**Hand-over note: base-joint reducer**

The customer builds, runs and overhauls its own heavy six-axis robots and slewing tables. It needs a hollow cycloidal reducer for the base joint, 600 a year. Its workshop does the repairs, so it must be able to re-set worn bearings without taking the cycloid stage apart.

**Duty**
- Ratio 35.62; 3,136 N m rated output at 15 r/min; rare emergency stops up to 14,000 N m.
- Tilting moment from the arm: 20,580 N m.
- Free play at the output under 1 arc minute.
- Stiffness per arc minute: at least 2,000 N m in torsion and 11,000 N m in tilting.
- 6,000 hours at rated torque and speed before any bearing fails, in nine units out of ten.

**Room**
- Cables and hoses need a clear passage of 120 mm.
- At most 155 mm tall and 90 kg. It is fitted with a hoist.

**What it meets**
- Fixed casting: 440 mm register and twelve M12 screws, evenly spaced on a 413 mm circle. The casting covers the input side and holds the grease in there.
- Output arm: flat face, tapped for nine M16 on a 228 mm circle, in three groups 120° apart, 28° between neighbours. No grease may escape here.
- Cable tube: flange 165 mm across and 10 mm thick, sealed at its rim, six M6 on a 151 mm circle.
- The motor drives the customer's hollow gear: 78 teeth, module 1.75, 20°, profile shift 2.6, tips 147.6 mm, roots 140.7 mm. Its 140 mm journal has to run in our unit.

**Our side**
We are a gear and machining shop that buys in castings. Our lathe cannot swing a piece as wide as the 440 mm register, and our grinder cannot index round the inside of a ring.

---

## What ratio and arm demand

The customer's gear has 78 teeth. With a fixed pin ring and the carrier as output, the ratio is 1 + planet teeth / 78 × pins. For 35.62, planet teeth × pins must be 2,700.

- Input: 3,136 / 35.62 = 88 N m at 534 r/min, or 4.9 kW before losses. At an assumed 75% efficiency, the robot's motor must supply 117 N m and 6.6 kW.
- Tilting: 20,580 N m sizes the main bearings.
- Emergency stop: 14,000 N m, 4.5 times the rated torque, sizes the bolted joint and the tooth flanks.

## Leaving the middle open

| Choice | Taken | Alternative | Why it loses |
|---|---|---|---|
| Drive of the discs | three cranks round the bore, each with a planet gear | one central eccentric | alone it gives a whole-number ratio, 35 or 36 |
| Counts | 45 teeth, 60 pins | 50 teeth, 54 pins | 50 does not divide by three, so each planet would need its own timing to its crank |
| Discs | two, opposed | one | the pins push it sideways with 3,136 / 0.12 = 26 kN, which turns with the orbit; opposed discs cancel this but for a small couple |
| Main bearings, 40° | back to back: 62 + 328 × tan 40° = 337 mm effective span | face to face: 275 - 62 = 213 mm | 97 kN of reaction to tilting against 61 kN |

The cranks stand 112.5 mm from the centre. The narrowest bore is 138 mm, in the carrier.

## Sixty pins and a 2 mm throw

The 10 mm pins lie on a 340 mm circle, 17.8 mm apart. The throw must stay below 170 / 60 = 2.83 mm, or the lobe curve loops; 2 mm is taken. Each disc has 59 lobes and is 19.8 mm thick.

Only the flanks carry. They have 0.002 mm of relief, while tips and roots are cut back 0.3 and 0.5 mm. Pins sorted in 0.002 mm grades set the mesh.

Free play at the output, in arc minutes:
- pins: 0.008 mm / 118 mm = 0.23
- needles: 0.47 (estimate)
- splines: 0.01 / 11.25 / 60 = 0.05
- input mesh: 0.08 / 39.4 / 60 = 0.12

Together that is 0.9.

## The cranks are the hard-worked part

At 15 r/min each crank turns at 900 r/min in the carrier. One disc loads one eccentric with 1,568 / (3 × 0.1125) = 4.6 kN from torque and 13.1 / 3 = 4.4 kN from the sideways push, so 9 kN at the peak. The needle cages, 38 × 56 × 20 mm, are rated at 72 kN: (72 / 9)^(10/3) = 1,020 million turns, or 19,000 hours. With the discs' give counted, it is about 15,500 hours (estimate).

Tapered bearings 33205 carry the crank ends. Larger ones hardly fit: behind the chamfers of the output face, 4 mm of iron is left between their seats and the tube recess on one side, and the O-ring groove on the other.

The planets are 82.9 mm across, so the 140 mm journal passes between them with 1 mm to spare. Each spline has 15 teeth, one for every third planet tooth, so a planet times its crank alike in any position.

## One stiff cage from two castings

The carrier's three posts pass through windows in the discs. The gap is 2.5 mm, which the 2 mm orbit cuts to 0.5 mm. The end plate closes the cage.

The nine M16 bolts go right through both castings. Tightened to 318 N m, each clamps with about 318 / (0.2 × 0.016) = 99 kN. At a friction of 0.15 the joint holds 9 × 99 × 0.15 × 0.114 = 15.2 kN m. Grease on its face could cut that to 10.2, too little for an emergency stop, so a diamond-coated friction shim lies between carrier and arm.

Until the unit is bolted to the arm, six M8 screws hold the main bearings' 75 kN preload: 6 × 37 / (0.2 × 0.008) = 139 kN. Three dowels fix the alignment. One stands out of step, so the halves fit one way only.

The main bearings are 295 × 355 × 22 mm with 45 balls of 18 mm. Tilting puts up to 4 × 20,580 / (0.328 × 45 × sin 40°) = 8.7 kN on a ball.

## How each piece is made

| Piece | Count | Material | Process and what it asks |
|---|---|---|---|
| Pin housing | 1 | ductile iron | sand cast; milled, because the lathe cannot swing it; seats ground; straight grooves jig-bored last |
| Output carrier | 1 | ductile iron | sand cast, turned, milled; finished with its end plate |
| End plate | 1 | ductile iron | sand cast with drafted pockets; reamed, line-bored and ground with its carrier |
| Cycloid disc | 2 | 16MnCr5 | cut from plate, milled, carburised, ground |
| Ring pin | 60 | 100Cr6 | cold headed, hardened, ground; 36,000 a year suit heading |
| Crankshaft | 3 | 16MnCr5 | turned, hobbed, carburised, ground; reliefs for the wheel |
| Planet gear | 3 | 16MnCr5 | turned, broached, hobbed, carburised, ground |
| Crank washer | 6 | tool steel O1 | cut from sheet, hardened, ground |
| Preload shim | 1 | spring steel | cut from strip, ground to the measured stack |

Bought: all bearings, circlips, cup shims, gear washers, screws, dowels, output seal and caps. The friction shim, a ring of 170 × 283 × 0.1 mm with 27 mm holes clear of the O-rings, and the O-rings themselves are bought too. They go in the box and, like the M16 bolts, are not in the model. Spots of instant glue hold the shim to the carrier until the arm is on; each time the arm comes off, a new one is fitted. A 61828 bearing carries the customer's journal.

## Grease, cables and the arm's face

Grease can run down the bolt holes to the output face. An O-ring groove, 285 mm inside, stops it outside the bolts. Inside them nothing seals the face joint at the 165 mm recess, as the arm's face is flat: the tube flange ends 2 mm short of the face, so the seal at its rim only stops grease from the bore. Each of the nine bolt holes and three dowel holes therefore has its own O-ring, 20 × 2.5 mm, in a seat 1.9 mm deep. With the shim's 0.1 mm it is squeezed by (2.5 - 2.0) / 2.5 = 20%. Threadlocker on the M16 bolts, put on clean threads, seals arm threads that run right through. A 320 × 360 × 15 mm lip seal closes the gap to the housing, and rubber caps close the crank bores. The unit has no wiring; the robot's cables and hoses run through the bore.

## Stacking it, and opening it again

1. Fit circlips, shims and lower cups into the carrier, then the lower main bearing and the housing.
2. Add the first disc, the three cranks with their bearings, the second disc and the pins.
3. Add the upper main bearing, the shim and the end plate with its cups. Run the screws down, drive the dowels from the output face, then tighten fully.
4. Fit the centre bearing, planets, output seal and caps.

To re-set the main preload, the workshop takes off the planets and the six screws, pulls the tapped dowels and lifts the end plate. The upper inner ring is a press fit on the plate, and is drawn off it to change the shim. Discs and pins stay put. Crank preload is changed from the output face, behind cap and circlip. A 2 mm gap behind the lower main inner ring takes a puller.

## Check against the brief

| Target | Verdict |
|---|---|
| 600 a year | processes chosen for it; whether jig-boring keeps up with 600 × 60 = 36,000 grooves a year must be worked out |
| Ratio 35.62 | met: 1 + 45 / 78 × 60 = 35.62 |
| 3,136 N m at 15 r/min | to be tested; flank pressure about 1,490 MPa (estimate) |
| 14,000 N m emergency stop | to be tested: the O-rings keep grease off the bolted joint, which holds 15.2 kN m at a friction of 0.15, but only 10.2 at a greased friction of 0.10. The friction shim must therefore reach 14,000 / (9 × 99,000 × 0.114) = 0.14 with grease on it. Flanks near 3,000 MPa (estimate), to be tested |
| Tilting 20,580 N m | to be tested, with the bearing maker's static rating |
| Play under 1 arc minute | 0.9 by the sizes; to be tested |
| Stiffness 2,000 and 11,000 N m per arc minute | to be tested; estimates 2,310 and 13,200 |
| 6,000 hours, nine units in ten | missed: each crank bearing passes alone, but the twelve together reach about 2,100 hours on basic ratings (estimate). They need at least (6,000 / 2,100)^0.3 = 1.37 times the rating; the stage must be laid out anew for that, and whether the 16 mm of height and 10.5 kg to spare are enough must still be shown. The main and centre bearings are not in that sum: their life, for the main ones under tilting moment and preload, must be added from the makers' dynamic ratings, and larger ones chosen if it falls short |
| Passage 120 mm | met: 138 mm, which leaves 9 mm a side for the cable tube's wall |
| Height 155 mm, mass 90 kg | met: 139 mm, 79.5 kg |
| Fitting with a hoist | open: the two M14 lifting threads lie in the face that seats on the casting, so eyebolts there are in the way. Threads on the output side, or a lifting tool through the M16 holes, must be laid out |
| Re-setting bearings | met for the main and tapered bearings; the needle cages have no adjustment, and replacing them opens the stage. Can the customer accept that for the needles? |
| Grease held at the output | met by the sizes: each bolt and dowel hole has its own O-ring, squeezed 20%, and threadlocker seals the arm's threads; to be tested |
| Customer's interfaces | met: register 440 mm; twelve holes on 413 mm, nine on 228 mm at 28°; tube recess 165 mm with six M6 on 151 mm; planets of module 1.75 for the gear; 140 mm bearing bore for the journal |

Other weak spots:
- The input mesh has a contact ratio of only about 1.15; it must be worked out again at the worst tolerances of tips and centres.
- The M8 threads stand 2.7 mm from the post ends; that wall must be checked for the 23 kN of each screw.
- The M16 bolts need washers no wider than 25 mm, or they foul the M8 heads.
- Carrier and end plate must be replaced as a pair.

The model that follows still lacks the stronger crank bearings and a way to hang it from the hoist for fitting. I will not release it until they are in and the customer has accepted opening the stage for the needles.

design.py (build123d, millimetres) builds the pieces and their assembly, and ends with product, the parts list, where each made piece names the folder of its shop programs. Its other words: bodies: what moves as one, the first standing still; joins: how the copies of a body hold; joints: a tree, each at 0 in the pose drawn; flexible: thin and springy; loops: pins that close a linkage; couples: gears, screws, belts and cables; order: each copy with the way it comes from, and how far; show: about six seconds of the product at work; stands: false if it is held, hung or bolted down; mounted: what a wall, door or bench holds; part_of: the larger machine; yearly: how many are made in a year; spec: the ratings, loads, sizes and flows of such a product; tolerances: datums, sizes and fits that matter, by piece.

FILE: design.py
"""Hollow two-stage cycloidal robot joint reducer, size 320C: ratio 1 + 45 / 78 x 60 = 35.62, 3136 N m."""
import math

from build123d import *


# Heights are measured from the output face. Carrier, end plate and discs have their first crank on +X.
CARRIER_ANGLE = -88
LEAD_IN = 1
EDGE = 0.5
RUBBER_LEAD_ANGLE = 30  # lead-ins that rubber has to pass
RELIEF_W, RELIEF_DEPTH = 2, 0.4  # wheel relief at ground shoulders
TAP_DRILL = {6: 5, 8: 6.8, 14: 12}
DRILL_POINT = 0.3  # its length, in diameters

# Main bearings: angular contact, back to back; a thin series that is made to order for reducers
MAIN_BORE, MAIN_OD, MAIN_W = 295, 355, 22
MAIN_SHAFT_D, MAIN_SEAT_D = MAIN_BORE + 0.04, MAIN_OD - 0.06  # m5 on the carrier, N6 in the housing
MAIN_PITCH_D, MAIN_BALL_D, MAIN_BALLS = 328, 18, 45
MAIN_INNER_RIB_D, MAIN_OUTER_RIB_D = 319, 337
MAIN_CAGE_ID, MAIN_CAGE_OD, MAIN_CAGE_T = 321, 335, 1.5
# The shim is ground to suit the measured stack, for a preload of 75 kN with the through bolts tight.
# It lies under the end plate's rim, and is changed with the stage left in place.
SHIM_BORE, SHIM_OD, SHIM_T = 295.6, 312, 1
SHOULDER_D, PULLER_GAP = 310, 2  # room for a puller's jaws behind the lower inner ring

# Sealing. Seal and caps have 1 mm of rubber round a steel case: it is squeezed 22% and 16%.
SEAL_BORE, SEAL_OD, SEAL_W = 320, 360, 15  # DIN 3760 form A
SEAL_SQUEEZE, CAP_SQUEEZE, LIP_SQUEEZE = 0.45, 0.3, 0.3  # on the diameter
LIP_LEAD, SEAL_LEAD = 6, 2  # lengths of the lead-ins on the carrier and in the housing
ORING_W, ORING_DEPTH = 7.5, 4.5  # face grooves for the robot's O-rings of 5.7 cord: 21% squeeze, or 19% over the output's friction shim

# Cycloid stage
PINS, PIN_D, PIN_CIRCLE_D = 60, 10, 340
LOBES = PINS - 1
ECCENTRICITY = 2
STAGE_W = 40  # room for pins and discs between the main bearings
# The mesh is set with the pins, which are sorted in grades of 0.002: the thickest that runs freely is fitted.
# Free play at the output is 0.9 minutes of arc: 0.23 at the pins, 0.47 at the needles, 0.05 in the splines, 0.12 in the input mesh.
PIN_PLAY, PIN_END_PLAY = 0.002, 0.2
FLANK_RELIEF = 0.002  # the flanks carry, and are ground after hardening
# No pin meets an edge: each flank runs straight on down into the root, and is rounded off up to the land of the tip.
FLANK_START, FLANK_END = 45, 110  # in degrees of a lobe from its root; at the start the curve turns from hollow to round
RUN_OUT, TIP_LAND = 2, 3.4  # the run-out ends in the root's hollow, which is its wheel relief
TIP_RELIEF, ROOT_RELIEF, ROOT_R = 0.3, 0.5, 4.4  # tips and roots are cut back, so that they clear the pins as hardened
DISC_D = PIN_CIRCLE_D - PIN_D + 2 * (ECCENTRICITY - TIP_RELIEF)
ROOT_CIRCLE_D = PIN_CIRCLE_D - PIN_D + 2 * (ROOT_R - ECCENTRICITY - ROOT_RELIEF)  # through the centres of the roots
LOBE_PHASE = 360 / LOBES / 4  # a quarter pitch, so that the same disc turned over runs opposite
# Both discs have their timing hole at the first crank, with its countersunk side facing away from the other disc.
TIMING_HOLE_D, TIMING_SINK_D, TIMING_R = 5, 8, 151
DISC_END_PLAY = 0.1
DISC_W = STAGE_W / 2 - 2 * DISC_END_PLAY
DISC_BORE = 156
FIXTURE_HOLE_D, FIXTURE_CIRCLE_D, FIXTURE_ANGLE = 9, 294, 9  # the disc is screwed down by these to be cut
WINDOW_GAP = ECCENTRICITY + 0.5

# Heights of the stack
HOUSING_Z = 2
SEAL_TOP_Z = HOUSING_Z + SEAL_W
SHOULDER_Z = SEAL_TOP_Z + PULLER_GAP
STAGE_Z = SHOULDER_Z + MAIN_W
STAGE_MID_Z = STAGE_Z + STAGE_W / 2
STAGE_TOP_Z = STAGE_Z + STAGE_W
FACE_RELIEF = 1.5  # the carrier's faces stand back from the needle cages, and from the bearing rings that guide the discs

# Pin housing
FLANGE_D, FLANGE_T, FLANGE_TOP_Z = 440, 43, 98
FLANGE_Z = FLANGE_TOP_Z - FLANGE_T
BODY_D = 390
LAND_D = 340.5  # bore between the pin grooves
FLANGE_HOLES, FLANGE_HOLE_D, FLANGE_CIRCLE_D = 12, 13.5, 413  # for M12
LIFT_THREAD, LIFT_TAP_DEPTH, LIFT_DRILL_DEPTH = 14, 24, 30
FLANGE_ORING_ID = 369

# Output carrier
CRANKS, CRANK_R = 3, 112.5
BORE_D = 138
# Grease reaches the output face down the bolt and dowel holes. The arm's flat face seals nothing at the recess, so each hole has
# a seat for its own O-ring, 20x2.5: 20% squeeze over the friction shim of 0.1. The groove outside them is a second barrier.
HOLE_ORING_SEAT_D, HOLE_ORING_DEPTH = 24.8, 1.9
FACE_ORING_ID = 285
RECESS_D, RECESS_DEPTH = 165, 12  # H7 pilot for the robot and its cable tube
TUBE_SCREWS, TUBE_THREAD, TUBE_CIRCLE_D, TUBE_TAP_DEPTH, TUBE_DRILL_DEPTH = 6, 6, 151, 10, 14
FLOOR_Z = STAGE_Z - FACE_RELIEF
POST_TOP_Z = STAGE_TOP_Z + FACE_RELIEF
POST_ID, POST_OD, POST_END_R, POST_CORNER_R = 188, 274, 36.5, 6
POST_OUTER_CORNER_R = 25  # leaves each disc a stiff haunch between its rim and its crank bores
# The robot's M16 through bolts of class 12.9 carry the output, tightened to 318 N m with threadlocker. They take the hardened conical washers
# for socket screws, 16.9 x 24.5, which pass the heads of the carrier's screws; no washer over 25 does.
BOLT_HOLE_D, BOLT_CIRCLE_D, BOLT_STEP = 18, 228, 28
# The carrier's own screws keep the bearings' preload until it is bolted on: class 12.9, 37 N m, with threadlocker
SCREW_D, SCREW_L, SCREW_HEAD_D, SCREW_KEY, SCREW_HOLE_D = 8, 40, 13, 6, 9
SCREW_CIRCLE_D, SCREW_ANGLE, SCREW_TAP_DEPTH, SCREW_DRILL_DEPTH = 216, 22.5, 19, 24
# Carrier and end plate are a matched pair. They are screwed together, reamed through and dowelled from the output face,
# and then line-bored and ground as one. The third dowel stands out of step, so that they go together in one way only.
DOWEL_D, DOWEL_L, DOWEL_CIRCLE_D, DOWEL_ANGLES = 10, 30, 246, (46, 166, 314)
DOWEL_FIT, DOWEL_THREAD, DOWEL_THREAD_L = 0.01, 6, 10  # ISO 8735: m6, and tapped for pulling
DOWEL_HOLE_D, DOWEL_DEPTH = DOWEL_D - DOWEL_FIT, DOWEL_L / 2 + 2  # the depth to each side of the joint
DOWEL_WAY_D = 11  # from the output face up to the reamed length

# End plate
PLATE_D, PLATE_TOP_Z = 313, 124
PLATE_SHOULDER_Z = STAGE_TOP_Z + MAIN_W + SHIM_T
PLATE_BORE, PLATE_RELIEF_D, PLATE_RELIEF_Z = 150, 160, 91
POCKET_ID, POCKET_OD, POCKET_END_R, POCKET_CORNER_R = 194, 267, 30, 9
POCKET_Z, POCKET_DRAFT, POCKET_FILLET, POCKET_EDGE = 108, 2, 3, 1.5
SPOT_D, SCREW_SPOT_D, SPOT_Z = 32, 16, 106.5

# Centre bearing 61828, for the robot's centre gear
CENTRE_BORE, CENTRE_OD, CENTRE_W = 140, 175, 18
CENTRE_INNER_RIB_D, CENTRE_OUTER_RIB_D, CENTRE_BALL_D, CENTRE_BALLS = 149, 166, 10, 28
CENTRE_SEAT_D = CENTRE_OD - 0.04  # N6; the bearing's C3 clearance allows for it
CENTRE_PITCH_D = (CENTRE_BORE + CENTRE_OD) / 2
CENTRE_Z = PLATE_TOP_Z - CENTRE_W
CENTRE_CLEAR_Z = CENTRE_Z - 1  # the shoulder touches the outer ring only

# Crank bearings: tapered roller bearings 33205 (C 58 kN), and cages of large needles (C 72 kN) of a series made for reducers.
CONE_BORE, CUP_D, TAPER_W, CUP_W = 25, 52, 22, 18
JOURNAL_D = CONE_BORE + 0.02  # the mean interference of an m5 seat
# All cups are pressed into N6 seats: the upper ones against a shoulder, the lower ones against a shim that is changed from the output face.
CUP_SEAT_D, CUP_SHOULDER_D = CUP_D - 0.02, 45
RACE_LARGE_D, RACE_SMALL_D, ROLLERS, ROLLER_D, ROLLER_L = 48, 39.7, 18, 6.6, 15
NEEDLE_BORE, NEEDLE_OD, NEEDLE_W, NEEDLES, NEEDLE_L = 38, 56, STAGE_W // 2, 15, 18
NEEDLE_PLAY = 0.012  # bores H6, eccentrics g5, and the needles' grade is picked to leave this
ECCENTRIC_D = NEEDLE_BORE - NEEDLE_PLAY
NEEDLE_END_PLAY = 0.2  # at each end: cages are made under their nominal width
WASHER_BORE, WASHER_OD, WASHER_T = 25.3, 49, 1.5
CUP_SHIM_ID, CUP_SHIM_T = 42, 0.5  # DIN 988; their thickness is picked to preload each crank
BORE_CLIP_T, BORE_GROOVE_D, BORE_GROOVE_W = 2, 55, 2.15  # DIN 472 52
CAP_W = 7
CUP_REACH = NEEDLE_W + WASHER_T + TAPER_W  # from the middle of the stage to the back of a cup
CLIP_REACH = CUP_REACH + CUP_SHIM_T
GROOVE_REACH = CLIP_REACH + BORE_CLIP_T  # to the groove's wall that takes the preload

# Planet gears, ground after hardening. They mesh with the robot's centre gear: basic rack ISO 53 D, tips 147.6, root 140.7,
# teeth thinned as the planets' are. Its journal of 140 passes in between the planets.
MODULE, PLANET_TEETH, PRESSURE_ANGLE, SHIFT, BACKLASH = 1.75, 45, 20, 0.6, 0.04
CENTRE_TEETH, CENTRE_SHIFT = 78, 2.6
# The shifts add up to more than the centres are spread, so both gears' tips are shortened by the difference, in modules.
TIP_SHORTENING = SHIFT + CENTRE_SHIFT - (CRANK_R / MODULE - (PLANET_TEETH + CENTRE_TEETH) / 2)
PLANET_D = MODULE * (PLANET_TEETH + 2 + 2 * (SHIFT - TIP_SHORTENING))
PLANET_W, PLANET_TOP_Z, PLANET_ANGLE = 10, 135, 54
DISH_D, DISH_FLOOR_D, DISH_DEPTH = 40, 27, 4
HUB_D, HUB_L, HUB_FILLET = 34, 5, 1
PLANET_HOLES, PLANET_HOLE_D, PLANET_CIRCLE_D = 4, 6, 50
PLANET_Z = PLANET_TOP_Z - PLANET_W
# The spline has a tooth for every third of the planet's, so that the cranks are timed alike whichever way a planet goes on.
# Both halves are case-hardened, then gauged over pins and paired to a close fit on the flanks, which centre the planet.
SPLINE_MODULE, SPLINE_TEETH, SPLINE_SHIFT, SPLINE_PLAY = 1.5, PLANET_TEETH // 3, 0.5, 0.01
SPLINE_D, SPLINE_BORE, SPLINE_ROOT_D = 24, 21.5, 24.4  # the shaft's tips; the planet's tips and roots

# Crankshaft, with heights from the middle of the stage
STUB_D, STUB_TOP_Z, CENTRE_HOLE_D = 19, 139, 4
GEAR_WASHER_OD, GEAR_WASHER_T = 26, 1  # DIN 988
CLIP_T, CLIP_GROOVE_W, STUB_GROOVE_D, SPLINE_GROOVE_D = 1.2, 1.3, 18, 22.9  # DIN 471 19 and 24
WAIST_D, NECK_FILLET = 33, 1  # the waist is the wheel relief between the eccentrics
INDEX_D, INDEX_R, INDEX_DEPTH = 3, 7, 5  # a hole in the short end, the datum of both throws and of the spline
STUB_GROOVE_Z = PLANET_TOP_Z - DISH_DEPTH + GEAR_WASHER_T - STAGE_MID_Z
JOURNAL_END = CUP_REACH + LEAD_IN
CRANK_TOP = STUB_TOP_Z - STAGE_MID_Z
SPLINE_TOP = PLANET_TOP_Z - DISH_DEPTH - STAGE_MID_Z
HUB_FOOT = PLANET_Z - HUB_L - STAGE_MID_Z
SPLINE_FOOT = HUB_FOOT - 4
THROW_ANGLE = CARRIER_ANGLE + LOBE_PHASE  # where the lower eccentrics point, and where a pin lies
SPLINE_PHASE = 180 / SPLINE_TEETH  # a gap of the spline lies over the lower throw
SPLINE_ANGLE = THROW_ANGLE + SPLINE_PHASE - PLANET_ANGLE  # timing of the spline to the teeth, the same in all three planets

ON_FLOOR = (Align.CENTER, Align.CENTER, Align.MIN)


def polar(radius, angle):
    return radius * math.cos(math.radians(angle)), radius * math.sin(math.radians(angle))


def by_cranks(diameter, *angles):
    """Points on a circle, at these angles from each crank."""
    return [polar(diameter / 2, k * 360 / CRANKS + a) for k in range(CRANKS) for a in angles]


POST_ANGLE = 180 / CRANKS
CRANK_POINTS = by_cranks(2 * CRANK_R, 0)
BOLT_POINTS = by_cranks(BOLT_CIRCLE_D, POST_ANGLE - BOLT_STEP, POST_ANGLE, POST_ANGLE + BOLT_STEP)
SCREW_POINTS = by_cranks(SCREW_CIRCLE_D, -SCREW_ANGLE, SCREW_ANGLE)
DOWEL_POINTS = [polar(DOWEL_CIRCLE_D / 2, a) for a in DOWEL_ANGLES]
TUBE_POINTS = [polar(TUBE_CIRCLE_D / 2, (k + 0.5) * 360 / TUBE_SCREWS) for k in range(TUBE_SCREWS)]
PIN_POINTS = [polar(PIN_CIRCLE_D / 2, THROW_ANGLE + k * 360 / PINS) for k in range(PINS)]
FLANGE_POINTS = [polar(FLANGE_CIRCLE_D / 2, (k + 0.5) * 360 / FLANGE_HOLES) for k in range(FLANGE_HOLES)]
LIFT_POINTS = [polar(FLANGE_CIRCLE_D / 2, a) for a in (90, -90)]
FIXTURE_POINTS = by_cranks(FIXTURE_CIRCLE_D, -FIXTURE_ANGLE, FIXTURE_ANGLE)
PLANET_POINTS = [polar(PLANET_CIRCLE_D / 2, k * 360 / PLANET_HOLES) for k in range(PLANET_HOLES)]


def half_section(*corners):
    """The half section of a round piece, from corners (diameter, z) or (diameter, z, chamfer)."""
    points = [Vector(c[0] / 2, c[1]) for c in corners]
    outline = []
    for k, (corner, point) in enumerate(zip(corners, points)):
        neighbours = points[k - 1], points[(k + 1) % len(points)]
        outline += [point + (n - point).normalized() * corner[2] for n in neighbours] if len(corner) > 2 else [point]
    with BuildSketch(Plane.XZ, mode=Mode.PRIVATE) as section:
        with BuildLine():
            Polyline(outline, close=True)
        make_face()
    return section.sketch


def ring_section(bore, outside, z0, z1, edge=None):
    corners = (bore, z0), (outside, z0), (outside, z1), (bore, z1)
    return half_section(*[(*c, edge) if edge else c for c in corners])


def flare(length):
    """What a lead-in for rubber, this long, changes a diameter by."""
    return 2 * length * math.tan(math.radians(RUBBER_LEAD_ANGLE))


def drilled_up(diameter, depth):
    """A blind hole that rises from z = 0 and ends in the drill's point."""
    with BuildPart(mode=Mode.PRIVATE) as hole:
        revolve(half_section((0, 0), (diameter, 0), (diameter, depth), (0, depth + DRILL_POINT * diameter)), Axis.Z)
    return hole.part


def round_groove(bottom_d, z, reach):
    """The half section of an outside groove with a full radius, open for reach from its bottom."""
    with BuildSketch(Plane.XZ, mode=Mode.PRIVATE) as section:
        with Locations(((bottom_d + reach) / 2, z)):
            SlotOverall(reach, RELIEF_W)
    return section.sketch


def wheel_relief(diameter, shoulder, way):
    """The undercut of a ground seat; way is 1 if the seat lies above its shoulder, -1 if below."""
    return round_groove(diameter - 2 * RELIEF_DEPTH, shoulder + way * RELIEF_W / 2, 2 * RELIEF_W)


def corner_break(diameter, z, size=EDGE):
    """What a chamfer takes off the top of a toothed rim."""
    return half_section((diameter - 2 * size, z), (diameter + 2 * size, z - 2 * size), (diameter + 2 * size, z))


def sectors(inside, outside, end_radius, corner_radius, outer_corner_radius=None):
    """The three arcs of a ring that lie between the cranks: posts, windows and pockets."""
    with BuildSketch(mode=Mode.PRIVATE) as arcs:
        Circle(outside / 2)
        Circle(inside / 2, mode=Mode.SUBTRACT)
        with Locations(CRANK_POINTS):
            Circle(end_radius, mode=Mode.SUBTRACT)
        for diameter, radius in ((inside, corner_radius), (outside, outer_corner_radius or corner_radius)):
            fillet([v for v in arcs.vertices() if abs(2 * math.hypot(v.X, v.Y) - diameter) < 1e-3], radius)
    return arcs.sketch


def post_outline(stock=0):
    return sectors(POST_ID - 2 * stock, POST_OD + 2 * stock, POST_END_R - stock, POST_CORNER_R + stock, POST_OUTER_CORNER_R + stock)


def window_outline():
    return post_outline(WINDOW_GAP)


def pocket_cores(top):
    """The sand that forms the end plate's pockets, from their floor up to this height."""
    with BuildPart(mode=Mode.PRIVATE) as cores:
        with BuildSketch(Plane.XY.offset(POCKET_Z)):
            add(sectors(POCKET_ID, POCKET_OD, POCKET_END_R, POCKET_CORNER_R))
        extrude(amount=top - POCKET_Z, taper=-POCKET_DRAFT)
        fillet(cores.edges().group_by(Axis.Z)[0], POCKET_FILLET)
    return cores.part


def flank(module, teeth, shift, backlash, low, high, steps=4):
    """Points (radius, angle from the middle of the tooth) up an involute flank."""
    pitch_r = module * teeth / 2
    base_r = pitch_r * math.cos(math.radians(PRESSURE_ANGLE))

    def involute(radius):
        angle = math.acos(min(base_r / radius, 1))
        return math.tan(angle) - angle

    thickness = module * (math.pi / 2 + 2 * shift * math.tan(math.radians(PRESSURE_ANGLE))) - backlash
    half = thickness / (2 * pitch_r) + involute(pitch_r)
    radii = [low + (high - low) * k / steps for k in range(steps + 1)]
    return [(r, math.degrees(half - involute(r))) for r in radii]


def toothed_outline(module, teeth, shift, backlash, root_d, tip_d):
    """An involute gear or spline with a tooth on +X."""
    side = flank(module, teeth, shift, backlash, root_d / 2, tip_d / 2)
    pitch = 360 / teeth
    with BuildSketch(mode=Mode.PRIVATE) as outline:
        with BuildLine():
            for k in range(teeth):
                rising = [polar(r, k * pitch - a) for r, a in side]
                falling = [polar(r, k * pitch + a) for r, a in reversed(side)]
                Spline(rising)
                ThreePointArc(rising[-1], polar(tip_d / 2, k * pitch), falling[0])
                Spline(falling)
                ThreePointArc(falling[-1], polar(root_d / 2, (k + 0.5) * pitch), polar(root_d / 2, (k + 1) * pitch - side[0][1]))
        make_face()
    return outline.sketch


def hobbed_outline(module, teeth, shift, backlash, tip_d):
    return toothed_outline(module, teeth, shift, backlash, module * (teeth - 2.5 + 2 * shift), tip_d)


def lobe_point(turn, stock=0.0):
    """The curve of the disc's flanks (with stock: that far outside it). turn counts lobes, from the first root."""
    t = 2 * math.pi * turn / LOBES
    path = complex(*polar(PIN_CIRCLE_D / 2, math.degrees(t)))
    throw = complex(*polar(ECCENTRICITY, math.degrees(PINS * t)))
    normal = path - PINS * throw
    point = path - throw - normal / abs(normal) * (PIN_D / 2 + FLANK_RELIEF - stock)
    point *= complex(*polar(1, LOBE_PHASE))
    return point.real, point.imag


def tip_point(lobe, along=0):
    """A point on the land of this lobe's tip, that far anticlockwise from its middle."""
    return polar(DISC_D / 2, LOBE_PHASE + (lobe + 0.5) * 360 / LOBES + math.degrees(2 * along / DISC_D))


def lobe_flank(lobe, side):
    """Run-out, curve and rounding of one flank, from root to tip; side is 1 for the lobe's anticlockwise one, -1 for the other."""
    with BuildLine(mode=Mode.PRIVATE):
        curve = Spline([lobe_point(lobe + 0.5 + side * (0.5 - angle / 360)) for angle in range(FLANK_START, FLANK_END + 1, 5)])
        run_out = Line(curve @ 0 - RUN_OUT * (curve % 0), curve @ 0)
        rounding = TangentArc(curve @ 1, tip_point(lobe, side * TIP_LAND / 2), tangent=curve % 1)
    return run_out, curve, rounding


def make_pin_housing():
    with BuildPart() as housing:
        revolve(half_section(
            (SEAL_OD, HOUSING_Z + SEAL_LEAD), (SEAL_OD + flare(SEAL_LEAD), HOUSING_Z), (BODY_D, HOUSING_Z, LEAD_IN), (BODY_D, FLANGE_Z),
            (FLANGE_D, FLANGE_Z, EDGE), (FLANGE_D, FLANGE_TOP_Z, EDGE),
            (MAIN_SEAT_D, FLANGE_TOP_Z, EDGE), (MAIN_SEAT_D, STAGE_TOP_Z), (LAND_D, STAGE_TOP_Z),
            (LAND_D, STAGE_Z), (MAIN_SEAT_D, STAGE_Z), (MAIN_SEAT_D, SEAL_TOP_Z, EDGE), (SEAL_OD, SEAL_TOP_Z)), Axis.Z)
        revolve(ring_section(FLANGE_ORING_ID, FLANGE_ORING_ID + 2 * ORING_W, FLANGE_TOP_Z - ORING_DEPTH, FLANGE_TOP_Z), Axis.Z, mode=Mode.SUBTRACT)
        with BuildSketch(Plane.XY.offset(STAGE_Z)):
            with Locations(PIN_POINTS):
                Circle(PIN_D / 2)
        extrude(amount=STAGE_W, mode=Mode.SUBTRACT)
        with Locations((0, 0, FLANGE_TOP_Z)):
            with Locations(FLANGE_POINTS):
                CounterSinkHole(FLANGE_HOLE_D / 2, FLANGE_HOLE_D / 2 + EDGE, FLANGE_T, 90)
            with Locations(LIFT_POINTS):
                CounterSinkHole(LIFT_THREAD / 2, LIFT_THREAD / 2 + EDGE, LIFT_TAP_DEPTH, 90)
                Hole(TAP_DRILL[LIFT_THREAD] / 2, LIFT_DRILL_DEPTH)
    return housing.part


def make_output_carrier():
    with BuildPart() as carrier:
        revolve(half_section(
            (RECESS_D, 0, LEAD_IN), (SEAL_BORE - flare(LIP_LEAD), 0), (SEAL_BORE, LIP_LEAD), (SEAL_BORE, SEAL_TOP_Z, EDGE),
            (SHOULDER_D, SEAL_TOP_Z), (SHOULDER_D, SHOULDER_Z), (MAIN_SHAFT_D, SHOULDER_Z),
            (MAIN_SHAFT_D, FLOOR_Z, LEAD_IN), (BORE_D, FLOOR_Z, LEAD_IN), (BORE_D, RECESS_DEPTH, EDGE), (RECESS_D, RECESS_DEPTH)), Axis.Z)
        revolve(wheel_relief(MAIN_SHAFT_D, SHOULDER_Z, 1), Axis.Z, mode=Mode.SUBTRACT)
        revolve(ring_section(FACE_ORING_ID, FACE_ORING_ID + 2 * ORING_W, 0, ORING_DEPTH), Axis.Z, mode=Mode.SUBTRACT)
        with BuildSketch(Plane.XY.offset(FLOOR_Z)):
            add(post_outline())
        extrude(amount=POST_TOP_Z - FLOOR_Z)
        with Locations((0, 0, FLOOR_Z)), Locations(CRANK_POINTS):
            CounterSinkHole(CUP_SEAT_D / 2, CUP_D / 2 + EDGE, counter_sink_angle=90)
        with Locations((0, 0, STAGE_MID_Z - GROOVE_REACH)), Locations(CRANK_POINTS):
            Cylinder(BORE_GROOVE_D / 2, BORE_GROOVE_W, align=ON_FLOOR, mode=Mode.SUBTRACT)
        with Locations(CRANK_POINTS):
            Cone((CUP_SEAT_D + flare(LEAD_IN)) / 2, CUP_SEAT_D / 2, LEAD_IN, align=ON_FLOOR, mode=Mode.SUBTRACT)
        with Locations((0, 0, POST_TOP_Z)):
            with Locations(BOLT_POINTS):
                Hole(BOLT_HOLE_D / 2)
            with Locations(SCREW_POINTS):
                Hole(SCREW_D / 2, SCREW_TAP_DEPTH)
                Hole(TAP_DRILL[SCREW_D] / 2, SCREW_DRILL_DEPTH)
            with Locations(DOWEL_POINTS):
                Hole(DOWEL_HOLE_D / 2)
        with Locations(DOWEL_POINTS):
            add(drilled_up(DOWEL_WAY_D, POST_TOP_Z - DOWEL_DEPTH), mode=Mode.SUBTRACT)
        with Locations(BOLT_POINTS + DOWEL_POINTS):
            Cylinder(HOLE_ORING_SEAT_D / 2, HOLE_ORING_DEPTH, align=ON_FLOOR, mode=Mode.SUBTRACT)
        with Locations((0, 0, RECESS_DEPTH)), Locations(TUBE_POINTS):
            Cylinder(TUBE_THREAD / 2, TUBE_TAP_DEPTH, align=ON_FLOOR, mode=Mode.SUBTRACT)
            Cylinder(TAP_DRILL[TUBE_THREAD] / 2, TUBE_DRILL_DEPTH, align=ON_FLOOR, mode=Mode.SUBTRACT)
    return carrier.part


def make_end_plate():
    with BuildPart() as plate:
        revolve(half_section(
            (PLATE_RELIEF_D, POST_TOP_Z, EDGE), (MAIN_SHAFT_D, POST_TOP_Z, LEAD_IN), (MAIN_SHAFT_D, PLATE_SHOULDER_Z),
            (PLATE_D, PLATE_SHOULDER_Z, EDGE), (PLATE_D, PLATE_TOP_Z, EDGE), (CENTRE_SEAT_D, PLATE_TOP_Z, EDGE),
            (CENTRE_SEAT_D, CENTRE_Z), (CENTRE_OUTER_RIB_D, CENTRE_Z), (CENTRE_OUTER_RIB_D, CENTRE_CLEAR_Z),
            (PLATE_BORE, CENTRE_CLEAR_Z), (PLATE_BORE, PLATE_RELIEF_Z), (PLATE_RELIEF_D, PLATE_RELIEF_Z)), Axis.Z)
        revolve(wheel_relief(MAIN_SHAFT_D, PLATE_SHOULDER_Z, -1), Axis.Z, mode=Mode.SUBTRACT)
        add(pocket_cores(PLATE_TOP_Z + 1), mode=Mode.SUBTRACT)
        mouths = [w for w in plate.faces().sort_by(Axis.Z)[-1].inner_wires() if len(w.edges()) > 1]
        chamfer([edge for mouth in mouths for edge in mouth.edges()], POCKET_EDGE)
        with Locations((0, 0, PLATE_TOP_Z)):
            with Locations(CRANK_POINTS):
                CounterSinkHole(CUP_SHOULDER_D / 2, CUP_SHOULDER_D / 2 + EDGE, counter_sink_angle=90)
            with Locations(BOLT_POINTS):
                CounterBoreHole(BOLT_HOLE_D / 2, SPOT_D / 2, PLATE_TOP_Z - SPOT_Z)
            with Locations(SCREW_POINTS):
                CounterBoreHole(SCREW_HOLE_D / 2, SCREW_SPOT_D / 2, PLATE_TOP_Z - SPOT_Z)
        with Locations((0, 0, POST_TOP_Z)):
            with Locations(CRANK_POINTS):
                Cylinder(CUP_SEAT_D / 2, STAGE_MID_Z + CUP_REACH - POST_TOP_Z, align=ON_FLOOR, mode=Mode.SUBTRACT)
                Cone(CUP_D / 2 + EDGE, CUP_D / 2 - EDGE, 2 * EDGE, align=ON_FLOOR, mode=Mode.SUBTRACT)
            with Locations(DOWEL_POINTS):
                add(drilled_up(DOWEL_HOLE_D, DOWEL_DEPTH), mode=Mode.SUBTRACT)
    return plate.part


def make_cycloid_disc():
    rising, falling = ([lobe_flank(k, side) for k in range(LOBES)] for side in (-1, 1))
    with BuildPart() as disc:
        with BuildSketch():
            with BuildLine():
                add([edge for side in rising + falling for edge in side])
                for k in range(LOBES):
                    ThreePointArc([tip_point(k, along) for along in (-TIP_LAND / 2, 0, TIP_LAND / 2)])
                    Line(falling[k - 1][0] @ 0, rising[k][0] @ 0)
            make_face()
            with PolarLocations(ROOT_CIRCLE_D / 2, LOBES, LOBE_PHASE):
                Circle(ROOT_R, mode=Mode.SUBTRACT)
            Circle(DISC_BORE / 2, mode=Mode.SUBTRACT)
            add(window_outline(), mode=Mode.SUBTRACT)
            with Locations(CRANK_POINTS):
                Circle(NEEDLE_OD / 2, mode=Mode.SUBTRACT)
            with Locations(FIXTURE_POINTS):
                Circle(FIXTURE_HOLE_D / 2, mode=Mode.SUBTRACT)
        extrude(amount=DISC_W / 2, both=True)
        chamfer([e for e in disc.edges().filter_by(GeomType.CIRCLE) if abs(e.radius - NEEDLE_OD / 2) < 1e-3], EDGE)
        with Locations(Location((TIMING_R, 0, -DISC_W / 2), (180, 0, 0))):
            CounterSinkHole(TIMING_HOLE_D / 2, TIMING_SINK_D / 2, counter_sink_angle=90)
    return disc.part


def make_ring_pin():
    with BuildPart() as pin:
        Cylinder((PIN_D - PIN_PLAY) / 2, STAGE_W - PIN_END_PLAY)
        chamfer(pin.edges().filter_by(GeomType.CIRCLE), EDGE)
    return pin.part


def make_crankshaft():
    groove = STUB_GROOVE_Z
    with BuildPart() as crank:
        revolve(half_section(
            (0, CENTRE_HOLE_D / 2 - JOURNAL_END), (CENTRE_HOLE_D, -JOURNAL_END), (JOURNAL_D, -JOURNAL_END, LEAD_IN),
            (JOURNAL_D, JOURNAL_END, LEAD_IN), (STUB_D, JOURNAL_END),
            (STUB_D, groove), (STUB_GROOVE_D, groove), (STUB_GROOVE_D, groove + CLIP_GROOVE_W), (STUB_D, groove + CLIP_GROOVE_W),
            (STUB_D, CRANK_TOP, EDGE), (CENTRE_HOLE_D, CRANK_TOP), (0, CRANK_TOP - CENTRE_HOLE_D / 2)), Axis.Z)
        fillet([e for e in crank.edges().filter_by_position(Axis.Z, JOURNAL_END, JOURNAL_END).filter_by(GeomType.CIRCLE) if abs(2 * e.radius - STUB_D) < 1e-3], NECK_FILLET)
        for side in (-1, 1):
            with BuildSketch():
                with Locations((-side * ECCENTRICITY, 0)):
                    Circle(ECCENTRIC_D / 2)
            extrude(amount=side * NEEDLE_W)
            chamfer(crank.edges().filter_by_position(Axis.Z, side * NEEDLE_W, side * NEEDLE_W).sort_by(SortBy.LENGTH)[-1], EDGE)
            revolve(wheel_relief(JOURNAL_D, side * NEEDLE_W, side), Axis.Z, mode=Mode.SUBTRACT)
        revolve(round_groove(WAIST_D, 0, 4 * ECCENTRICITY), Axis.Z, mode=Mode.SUBTRACT)
        with BuildSketch(Plane.XY.offset(SPLINE_FOOT)):
            add(hobbed_outline(SPLINE_MODULE, SPLINE_TEETH, SPLINE_SHIFT, 0, SPLINE_D), rotation=SPLINE_PHASE)
        extrude(amount=SPLINE_TOP - SPLINE_FOOT)
        revolve(corner_break(SPLINE_D, SPLINE_TOP), Axis.Z, mode=Mode.SUBTRACT)
        revolve(ring_section(SPLINE_GROOVE_D, JOURNAL_D, HUB_FOOT - CLIP_GROOVE_W, HUB_FOOT), Axis.Z, mode=Mode.SUBTRACT)
        with Locations((INDEX_R, 0, -JOURNAL_END)):
            add(drilled_up(INDEX_D, INDEX_DEPTH), mode=Mode.SUBTRACT)
    return crank.part


def make_planet_gear():
    with BuildPart() as planet:
        with BuildSketch():
            add(hobbed_outline(MODULE, PLANET_TEETH, SHIFT, BACKLASH, PLANET_D))
        extrude(amount=PLANET_W)
        revolve(corner_break(PLANET_D, PLANET_W), Axis.Z, mode=Mode.SUBTRACT)
        with Locations((0, 0, -HUB_L)):
            Cylinder(HUB_D / 2, HUB_L, align=ON_FLOOR)
            Cone(SPLINE_BORE / 2 + LEAD_IN, SPLINE_BORE / 2 - LEAD_IN, 2 * LEAD_IN, align=ON_FLOOR, mode=Mode.SUBTRACT)
        fillet(planet.edges().filter_by_position(Axis.Z, 0, 0).sort_by(SortBy.LENGTH)[-1], HUB_FILLET)
        with Locations((0, 0, PLANET_W - DISH_DEPTH)):
            Cone(DISH_FLOOR_D / 2, DISH_D / 2, DISH_DEPTH, align=ON_FLOOR, mode=Mode.SUBTRACT)
        with BuildSketch(Plane.XY.offset(-HUB_L)):
            add(toothed_outline(SPLINE_MODULE, SPLINE_TEETH, SPLINE_SHIFT, -SPLINE_PLAY, SPLINE_BORE, SPLINE_ROOT_D), rotation=SPLINE_ANGLE)
        extrude(amount=HUB_L + PLANET_W, mode=Mode.SUBTRACT)
        with Locations((0, 0, PLANET_W)), Locations(PLANET_POINTS):
            Hole(PLANET_HOLE_D / 2, PLANET_W)
    return planet.part


def make_ring(bore, outside, thickness):
    with BuildPart() as ring:
        revolve(ring_section(bore, outside, 0, thickness), Axis.Z)
    return ring.part


def make_crank_washer():
    return make_ring(WASHER_BORE, WASHER_OD, WASHER_T)


def make_preload_shim():
    return make_ring(SHIM_BORE, SHIM_OD, SHIM_T)


# Bought parts. The main bearing stands with the outer ring's tall rib on z = 0.
def make_main_outer_ring():
    with BuildPart() as ring:
        revolve(half_section((MAIN_OUTER_RIB_D, 0), (MAIN_OD, 0, LEAD_IN), (MAIN_OD, MAIN_W, EDGE),
                             (MAIN_PITCH_D + MAIN_BALL_D, MAIN_W), (MAIN_PITCH_D + MAIN_BALL_D, MAIN_W / 2), (MAIN_OUTER_RIB_D, MAIN_W / 2)), Axis.Z)
        with Locations((0, 0, MAIN_W / 2)):
            Torus(MAIN_PITCH_D / 2, MAIN_BALL_D / 2 + 0.02, mode=Mode.SUBTRACT)
    return ring.part


def make_main_inner_ring():
    with BuildPart() as ring:
        revolve(half_section((MAIN_BORE, 0, EDGE), (MAIN_PITCH_D - MAIN_BALL_D, 0), (MAIN_PITCH_D - MAIN_BALL_D, MAIN_W / 2),
                             (MAIN_INNER_RIB_D, MAIN_W / 2), (MAIN_INNER_RIB_D, MAIN_W, EDGE), (MAIN_BORE, MAIN_W, LEAD_IN)), Axis.Z)
        with Locations((0, 0, MAIN_W / 2)):
            Torus(MAIN_PITCH_D / 2, MAIN_BALL_D / 2 + 0.02, mode=Mode.SUBTRACT)
    return ring.part


def make_main_ball_set():
    top = MAIN_W - LEAD_IN
    with BuildPart() as balls:
        revolve(half_section((MAIN_CAGE_ID, top - MAIN_CAGE_T), (MAIN_CAGE_OD - 2 * MAIN_CAGE_T, top - MAIN_CAGE_T),
                             (MAIN_CAGE_ID - 2 * MAIN_CAGE_T, LEAD_IN), (MAIN_CAGE_ID, LEAD_IN), (MAIN_CAGE_OD, top - MAIN_CAGE_T),
                             (MAIN_CAGE_OD, top), (MAIN_CAGE_ID, top)), Axis.Z)
        with Locations((0, 0, MAIN_W / 2)), PolarLocations(MAIN_PITCH_D / 2, MAIN_BALLS):
            Sphere(MAIN_BALL_D / 2)
    return balls.part


def make_centre_ring(bore, outside):
    with BuildPart() as ring:
        revolve(ring_section(bore, outside, 0, CENTRE_W, EDGE), Axis.Z)
        with Locations((0, 0, CENTRE_W / 2)):
            Torus(CENTRE_PITCH_D / 2, CENTRE_BALL_D / 2 + 0.02, mode=Mode.SUBTRACT)
    return ring.part


def make_centre_ball_set():
    with BuildPart() as balls:
        revolve(ring_section(CENTRE_PITCH_D - 4, CENTRE_PITCH_D + 4, CENTRE_W / 2 - 1, CENTRE_W / 2 + 1), Axis.Z)
        with Locations((0, 0, CENTRE_W / 2)), PolarLocations(CENTRE_PITCH_D / 2, CENTRE_BALLS):
            Sphere(CENTRE_BALL_D / 2)
    return balls.part


# The tapered bearing stands with the cone's back on z = 0.
def make_taper_cup():
    with BuildPart() as cup:
        revolve(half_section((RACE_LARGE_D, TAPER_W - CUP_W), (CUP_D, TAPER_W - CUP_W, EDGE), (CUP_D, TAPER_W, EDGE), (RACE_SMALL_D, TAPER_W)), Axis.Z)
    return cup.part


def make_taper_cone():
    lean = math.degrees(math.atan((RACE_LARGE_D - RACE_SMALL_D) / 2 / CUP_W))  # of the cup's raceway
    taper = 2  # half the angle of a roller
    small_d = ROLLER_D - 2 * ROLLER_L * math.tan(math.radians(taper))
    foot = RACE_LARGE_D / 2 - 0.02 - ROLLER_D / 2 * math.cos(math.radians(lean - taper)), 0, TAPER_W - CUP_W - ROLLER_D / 2 * math.sin(math.radians(lean - taper))
    with BuildPart() as cone:
        revolve(half_section((CONE_BORE, 0, EDGE), (39, 0), (39, 3.3), (35.2, 2.9), (30.6, 17.4), (32.6, 17.7), (32.6, TAPER_W), (CONE_BORE, TAPER_W, EDGE)), Axis.Z)
        revolve(half_section((42.6, 2.4), (44, 2.4), (37.4, 19.6), (36, 19.6)), Axis.Z)  # cage
        with PolarLocations(0, ROLLERS), Locations(Location(foot, (0, taper - lean, 0))):
            Cone(ROLLER_D / 2, small_d / 2, ROLLER_L, align=ON_FLOOR)
    return cone.part


def make_needle_cage():
    pitch_d, needle_d = (ECCENTRIC_D + NEEDLE_OD) / 2, (NEEDLE_OD - NEEDLE_BORE) / 2
    with BuildPart() as cage:
        revolve(ring_section(pitch_d - needle_d / 2, pitch_d + needle_d / 2, NEEDLE_END_PLAY - NEEDLE_W / 2, NEEDLE_W / 2 - NEEDLE_END_PLAY), Axis.Z)
        with PolarLocations(pitch_d / 2, NEEDLES):
            Cylinder(needle_d / 2, NEEDLE_L)
    return cage.part


def make_circlip(groove_d, width, lug, thickness):
    """A positive width lies outside the groove's diameter (shaft clip), a negative one inside (bore clip)."""
    back = groove_d / 2 + 0.75 * width
    lug_r = groove_d / 2 + math.copysign(lug / 2 + 0.4, width)
    with BuildPart() as clip:
        with BuildSketch():
            for radius, shift in sorted([(groove_d / 2, 0), (back, -0.25 * width)], reverse=True):
                with Locations((shift, 0)):
                    Circle(radius, mode=Mode.ADD if radius == max(back, groove_d / 2) else Mode.SUBTRACT)
            with Locations((groove_d / 2, 0)):
                Rectangle(4 * lug, 1.5 * lug, mode=Mode.SUBTRACT)
            with Locations([polar(lug_r, math.degrees(side * 0.75 * lug / lug_r)) for side in (-1, 1)]):
                Circle(lug / 2)
                Circle(lug / 4, mode=Mode.SUBTRACT)
        extrude(amount=thickness)
    return clip.part


def make_output_seal():
    outside, lip = SEAL_OD + SEAL_SQUEEZE, SEAL_BORE - LIP_SQUEEZE
    with BuildPart() as seal:
        revolve(half_section((SEAL_BORE + 3, 0), (outside, 0, EDGE), (outside, SEAL_W, LEAD_IN), (SEAL_OD - 6, SEAL_W), (SEAL_OD - 6, 3),
                             (SEAL_BORE + 9, 3), (SEAL_BORE + 7, 8), (SEAL_BORE + 11, 10), (SEAL_BORE + 11, 13), (SEAL_BORE + 4, 13),
                             (lip, 11), (lip, 10), (SEAL_BORE + 3, 6)), Axis.Z)
    return seal.part


def make_sealing_cap():
    outside = CUP_D + CAP_SQUEEZE
    with BuildPart() as cap:
        revolve(half_section((0, 0), (outside, 0, EDGE), (outside, CAP_W, EDGE), (CUP_D - 4, CAP_W), (CUP_D - 4, 2), (0, 2)), Axis.Z)
    return cap.part


def make_carrier_screw():
    with BuildPart() as screw:
        revolve(half_section((0, -SCREW_L), (SCREW_D, -SCREW_L, 0.6), (SCREW_D, 0), (SCREW_HEAD_D, 0), (SCREW_HEAD_D, SCREW_D, 0.8), (0, SCREW_D)), Axis.Z)
        with BuildSketch(Plane.XY.offset(SCREW_D)):
            RegularPolygon(SCREW_KEY / 2, 6, major_radius=False)
        extrude(amount=-0.55 * SCREW_D, mode=Mode.SUBTRACT)
    return screw.part


def make_dowel():
    with BuildPart() as dowel:
        Cylinder((DOWEL_D + DOWEL_FIT) / 2, DOWEL_L, align=ON_FLOOR)
        chamfer(dowel.edges().filter_by(GeomType.CIRCLE), LEAD_IN)
        add(drilled_up(DOWEL_THREAD, DOWEL_THREAD_L), mode=Mode.SUBTRACT)
    return dowel.part


CRANK_AXES = [polar(CRANK_R, CARRIER_ANGLE + k * 360 / CRANKS) for k in range(CRANKS)]
SIDES = (-1, 1)  # lower, upper


def eccentric_centre(axis, side, off_middle=STAGE_W / 4):
    x, y = polar(-side * ECCENTRICITY, THROW_ANGLE)
    return axis[0] + x, axis[1] + y, STAGE_MID_Z + side * off_middle

if __name__ == "__main__":
    turned = Rot(0, 0, CARRIER_ANGLE)
    cranks = [Pos(*axis, STAGE_MID_Z) * Rot(0, 0, THROW_ANGLE) for axis in CRANK_AXES]
    outward = {-1: Rot(180, 0, 0), 1: Location()}
    crank_ends = [place * outward[side] for side in SIDES for place in cranks]
    main_places = [Pos(0, 0, STAGE_MID_Z) * outward[side] * Pos(0, 0, STAGE_W / 2) for side in SIDES]
    centre_place = Pos(0, 0, CENTRE_Z)
    pin, disc, crank, planet = make_ring_pin(), make_cycloid_disc(), make_crankshaft(), make_planet_gear()
    main_outer, main_inner, main_balls = make_main_outer_ring(), make_main_inner_ring(), make_main_ball_set()
    cup, cone, cage, washer = make_taper_cup(), make_taper_cone(), make_needle_cage(), make_crank_washer()
    cup_shim, gear_washer = make_ring(CUP_SHIM_ID, CUP_D - 0.1, CUP_SHIM_T), make_ring(STUB_D + 0.1, GEAR_WASHER_OD, GEAR_WASHER_T)
    bore_clip, hub_clip = make_circlip(BORE_GROOVE_D, -4.7, 6.3, BORE_CLIP_T), make_circlip(SPLINE_GROOVE_D, 3, 4.4, CLIP_T)
    stub_clip, cap, screw, dowel = make_circlip(STUB_GROOVE_D, 2.5, 3.9, CLIP_T), make_sealing_cap(), make_carrier_screw(), make_dowel()
    assembly = Compound(children=[
        Location() * make_pin_housing(),  # Pin housing-1
        turned * make_output_carrier(),  # Output carrier-1
        turned * make_end_plate(),  # End plate-1
        *[Pos(*point, STAGE_MID_Z) * pin for point in PIN_POINTS],  # Ring pin
        Pos(eccentric_centre((0, 0), -1)) * turned * disc,  # Cycloid disc-1
        Pos(eccentric_centre((0, 0), 1)) * turned * Rot(180, 0, 0) * disc,  # Cycloid disc-2
        *[place * crank for place in cranks],  # Crankshaft
        *[Pos(*axis, PLANET_Z) * Rot(0, 0, PLANET_ANGLE) * planet for axis in CRANK_AXES],  # Planet gear
        *[place * Pos(0, 0, NEEDLE_W) * washer for place in crank_ends],  # Crank washer
        Pos(0, 0, PLATE_SHOULDER_Z - SHIM_T) * make_preload_shim(),  # Preload shim-1
        *[place * main_outer for place in main_places],  # Main bearing outer ring
        *[place * main_inner for place in main_places],  # Main bearing inner ring
        *[place * main_balls for place in main_places],  # Main bearing ball set
        centre_place * make_centre_ring(CENTRE_OUTER_RIB_D, CENTRE_OD),  # Centre bearing outer ring-1
        centre_place * make_centre_ring(CENTRE_BORE, CENTRE_INNER_RIB_D),  # Centre bearing inner ring-1
        centre_place * make_centre_ball_set(),  # Centre bearing ball set-1
        *[place * Pos(0, 0, CUP_REACH - TAPER_W) * cup for place in crank_ends],  # Tapered bearing cup
        *[place * Pos(0, 0, CUP_REACH - TAPER_W) * cone for place in crank_ends],  # Tapered bearing cone
        *[Pos(eccentric_centre(axis, side, NEEDLE_W / 2)) * cage for side in SIDES for axis in CRANK_AXES],  # Needle cage
        *[place * Pos(0, 0, CUP_REACH) * cup_shim for place in crank_ends[:CRANKS]],  # Cup shim
        *[place * Pos(0, 0, CLIP_REACH) * bore_clip for place in crank_ends[:CRANKS]],  # Bore circlip
        *[place * Pos(0, 0, HUB_FOOT - CLIP_T) * hub_clip for place in cranks],  # Hub circlip
        *[place * Pos(0, 0, SPLINE_TOP) * gear_washer for place in cranks],  # Gear washer
        *[place * Pos(0, 0, STUB_GROOVE_Z) * Rot(0, 0, 180) * stub_clip for place in cranks],  # Gear circlip
        *[turned * Pos(*point, SPOT_Z) * screw for point in SCREW_POINTS],  # Carrier screw
        *[turned * Pos(*point, POST_TOP_Z - DOWEL_L / 2) * dowel for point in DOWEL_POINTS],  # Dowel
        Pos(0, 0, HOUSING_Z) * make_output_seal(),  # Output seal-1
        *[Pos(*axis, LEAD_IN) * cap for axis in CRANK_AXES],  # Sealing cap
    ])


def copies(name, *numbers):
    return [f"{name}-{n}" for n in numbers]


RATED_TORQUE, TILTING_MOMENT = 3136, 20580  # N m
UP, DOWN = [0, 0, 1], [0, 0, -1]
LOWER, UPPER = (1, 2, 3), (4, 5, 6)
MAIN_BEARING = f"angular contact ball bearing {MAIN_BORE}x{MAIN_OD}x{MAIN_W}, 40 deg"
CENTRE_BEARING = f"deep groove ball bearing 61828 {CENTRE_BORE}x{CENTRE_OD}x{CENTRE_W}, C3"
TAPER_BEARING = f"tapered roller bearing 33205 {CONE_BORE}x{CUP_D}x{TAPER_W}"


def main_bearing(n):
    return [f"Main bearing {part}-{n}" for part in ("outer ring", "inner ring", "ball set")]


def crank_group(n):
    return {"group": f"crank {n}", "steps": [
        {"put": [f"Crankshaft-{n}"]},
        *[{"put": [f"{name}-{copy}"], "from": way, "travel": travel}
          for copy, way, travel in ((n, DOWN, 50), (n + CRANKS, UP, 85))
          for name in ("Needle cage", "Crank washer", "Tapered bearing cone")]]}


product = {
    "name": "Hollow cycloidal robot joint reducer 320C",
    "yearly": 600,
    "part_of": "industrial robot",
    "stands": False,
    "mounted": ["Pin housing-1"],
    "pieces": {
        # the castings are EN-GJS-500-7, and come stress relieved from the foundry;
        # the cast skin of the end plate's pockets is primed, and the rest is bare
        "Pin housing": {"folder": "pin_housing", "material": "ductile iron", "finish": "steel"},
        "Output carrier": {"folder": "output_carrier", "material": "ductile iron", "finish": "steel"},
        "End plate": {"folder": "end_plate", "material": "ductile iron", "finish": "steel"},
        "Ring pin": {"folder": "ring_pin", "material": "bearing steel 100Cr6", "finish": "steel"},
        "Cycloid disc": {"folder": "cycloid_disc", "material": "case-hardening steel 16MnCr5", "finish": "steel"},
        "Crankshaft": {"folder": "crankshaft", "material": "case-hardening steel 16MnCr5", "finish": "steel"},
        "Planet gear": {"folder": "planet_gear", "material": "case-hardening steel 16MnCr5", "finish": "steel"},
        "Crank washer": {"folder": "crank_washer", "material": "tool steel O1", "finish": "steel"},
        "Preload shim": {"folder": "preload_shim", "material": "spring steel", "finish": "steel"},
        "Main bearing outer ring": {"bought": MAIN_BEARING, "material": "bearing steel 100Cr6", "finish": "steel"},
        "Main bearing inner ring": {"bought": MAIN_BEARING, "material": "bearing steel 100Cr6", "finish": "steel"},
        "Main bearing ball set": {"bought": MAIN_BEARING, "material": "bearing steel 100Cr6", "finish": "blackened steel"},
        "Centre bearing outer ring": {"bought": CENTRE_BEARING, "material": "bearing steel 100Cr6", "finish": "steel"},
        "Centre bearing inner ring": {"bought": CENTRE_BEARING, "material": "bearing steel 100Cr6", "finish": "steel"},
        "Centre bearing ball set": {"bought": CENTRE_BEARING, "material": "bearing steel 100Cr6", "finish": "steel"},
        "Tapered bearing cup": {"bought": TAPER_BEARING, "material": "bearing steel 100Cr6", "finish": "steel"},
        "Tapered bearing cone": {"bought": TAPER_BEARING, "material": "bearing steel 100Cr6", "finish": "steel"},
        "Needle cage": {"bought": f"needle roller bearing cage K{NEEDLE_BORE}x{NEEDLE_OD}x{NEEDLE_W}", "material": "bearing steel 100Cr6", "finish": "steel"},
        "Cup shim": {"bought": f"shim ring DIN 988 {CUP_SHIM_ID}x{CUP_D}x{CUP_SHIM_T}", "material": "spring steel", "finish": "steel"},
        "Gear washer": {"bought": "shim ring DIN 988 19x26x1", "material": "spring steel", "finish": "steel"},
        "Bore circlip": {"bought": f"circlip DIN 472 {CUP_D}x{BORE_CLIP_T}", "material": "spring steel", "finish": "blackened steel", "flexible": True},
        "Hub circlip": {"bought": "circlip DIN 471 24x1.2", "material": "spring steel", "finish": "blackened steel", "flexible": True},
        "Gear circlip": {"bought": "circlip DIN 471 19x1.2, zinc plated", "material": "spring steel", "finish": "zinc steel", "flexible": True},
        "Carrier screw": {"bought": f"ISO4762 M{SCREW_D}x{SCREW_L}", "finish": "blackened steel"},
        "Dowel": {"bought": f"hardened dowel pin ISO 8735 {DOWEL_D}x{DOWEL_L}", "material": "bearing steel 100Cr6", "finish": "steel"},
        # seal and caps are rubber on a steel case, and the seal has a garter spring
        "Output seal": {"bought": f"radial shaft seal {SEAL_BORE}x{SEAL_OD}x{SEAL_W} NBR", "material": "rubber NBR", "finish": "black rubber", "grams": 480},
        "Sealing cap": {"bought": f"sealing cap {CUP_D}x{CAP_W} NBR", "material": "rubber NBR", "finish": "black rubber", "grams": 21},
    },
    "bodies": {
        "housing": ["Pin housing-1"],
        "carrier": ["Output carrier-1", "End plate-1", "Preload shim-1", "Centre bearing outer ring-1", "Centre bearing ball set-1",
                    *copies("Main bearing inner ring", 1, 2), *copies("Main bearing ball set", 1, 2),
                    *[c for name in ("Dowel", "Sealing cap", "Cup shim", "Bore circlip") for c in copies(name, *LOWER)],
                    *[c for name in ("Carrier screw", "Tapered bearing cup") for c in copies(name, *LOWER, *UPPER)]],
        **{f"crank {n}": [*[f"{name}-{n}" for name in ("Crankshaft", "Planet gear", "Hub circlip", "Gear washer", "Gear circlip")],
                          *[c for name in ("Needle cage", "Crank washer", "Tapered bearing cone") for c in copies(name, n, n + CRANKS)]] for n in LOWER},
        "lower disc": ["Cycloid disc-1"],
        "upper disc": ["Cycloid disc-2"],
        "centre ring": ["Centre bearing inner ring-1"],
    },
    "joins": [
        *[[ring, "Pin housing-1", "press"] for ring in (*copies("Main bearing outer ring", 1, 2), "Output seal-1")],
        ["Main bearing inner ring-1", "Output carrier-1", "press"],
        ["Main bearing inner ring-2", "End plate-1", "press"],
        ["Centre bearing outer ring-1", "End plate-1", "press"],
        *[[c, "Output carrier-1", "press"] for name in ("Dowel", "Sealing cap", "Tapered bearing cup") for c in copies(name, *LOWER)],
        *[[c, "End plate-1", "press"] for c in (*copies("Dowel", *LOWER), *copies("Tapered bearing cup", *UPPER))],
        *[[f"Tapered bearing cone-{c}", f"Crankshaft-{n}", "press"] for n in LOWER for c in (n, n + CRANKS)],
        # circlips are sprung into their grooves with pliers
        *[[c, "Output carrier-1", "snap"] for c in copies("Bore circlip", *LOWER)],
        *[[f"{name}-{n}", f"Crankshaft-{n}", "snap"] for n in LOWER for name in ("Hub circlip", "Gear circlip")],
    ],
    "joints": [
        {"name": "output", "type": "hinge", "on": "housing", "moves": "carrier", "at": [0, 0, STAGE_MID_Z], "axis": UP},
        *[{"name": f"crank {n}", "type": "hinge", "on": "carrier", "moves": f"crank {n}", "at": [*axis, STAGE_MID_Z], "axis": UP} for n, axis in zip(LOWER, CRANK_AXES)],
        *[{"name": disc_name, "type": "hinge", "on": "crank 1", "moves": disc_name, "at": eccentric_centre(CRANK_AXES[0], side), "axis": UP}
          for disc_name, side in zip(("lower disc", "upper disc"), SIDES)],
        {"name": "centre ring", "type": "hinge", "on": "carrier", "moves": "centre ring", "at": [0, 0, CENTRE_Z + CENTRE_W / 2], "axis": UP},
    ],
    "loops": [{"between": [disc_name, f"crank {n}"], "at": eccentric_centre(CRANK_AXES[n - 1], side), "axis": UP}
              for disc_name, side in zip(("lower disc", "upper disc"), SIDES) for n in LOWER[1:]],
    "couples": [{"follows": "output", "drive": "crank 1", "ratio": -1 / PINS, "between": ["Cycloid disc-1", "Ring pin-1"]}],
    "order": [
        {"put": ["Output carrier-1"]},
        *[{"put": copies(name, *LOWER), "from": UP, "travel": 60} for name in ("Bore circlip", "Cup shim", "Tapered bearing cup")],
        {"put": main_bearing(1), "from": UP, "travel": 80},
        {"put": ["Pin housing-1"], "from": UP, "travel": 100},
        {"put": ["Cycloid disc-1"], "from": UP, "travel": 60},
        *[step for n in LOWER for step in (crank_group(n), {"put": [f"@crank {n}"], "from": UP, "travel": 80})],
        {"put": ["Cycloid disc-2"], "from": UP, "travel": 80},
        {"put": copies("Ring pin", *range(1, PINS + 1)), "from": UP, "travel": 60},
        {"put": main_bearing(2), "from": UP, "travel": 60},
        {"put": ["Preload shim-1"], "from": UP, "travel": 40},
        {"group": "end plate", "steps": [{"put": ["End plate-1"]}, {"put": copies("Tapered bearing cup", *UPPER), "from": DOWN, "travel": 30}]},
        {"put": ["@end plate"], "from": UP, "travel": 60},
        # the screws get their full torque once the dowels are in
        {"put": copies("Carrier screw", *LOWER, *UPPER), "from": UP, "travel": 75},
        {"put": copies("Dowel", *LOWER), "from": DOWN, "travel": 105},
        {"put": [f"Centre bearing {part}-1" for part in ("outer ring", "inner ring", "ball set")], "from": UP, "travel": 40},
        *[{"put": copies(name, *LOWER), "from": UP, "travel": 30} for name in ("Hub circlip", "Planet gear", "Gear washer", "Gear circlip")],
        {"put": ["Output seal-1"], "from": DOWN, "travel": 30},
        {"put": copies("Sealing cap", *LOWER), "from": DOWN, "travel": 15},
    ],
    # The dowel holes are reamed through both halves at once; the halves are numbered as a pair, and are replaced as one.
    "tolerances": {"together": [["Output carrier", "End plate"]]},
    "show": [{"move": {"crank 1": 720}, "seconds": 2, "steady": True}, {"move": {"crank 1": PINS * 90}, "seconds": 5, "steady": True}],
    "spec": {
        "grams": 79500,
        "size": [FLANGE_D, FLANGE_D, STUB_TOP_Z],
        "mates": [["Pin housing-1", f"PCD {FLANGE_CIRCLE_D}"], ["Output carrier-1", f"PCD {BOLT_CIRCLE_D}"]],
        "loads": [{"joint": "output", "newton_metres": RATED_TORQUE},
                  *[{"on": "Output carrier-1", "newtons": round(1000 * TILTING_MOMENT / BOLT_CIRCLE_D), "way": way, "at": [x, 0, 0]}
                    for way, x in ((UP, BOLT_CIRCLE_D / 2), (DOWN, -BOLT_CIRCLE_D / 2))]],
    },
}
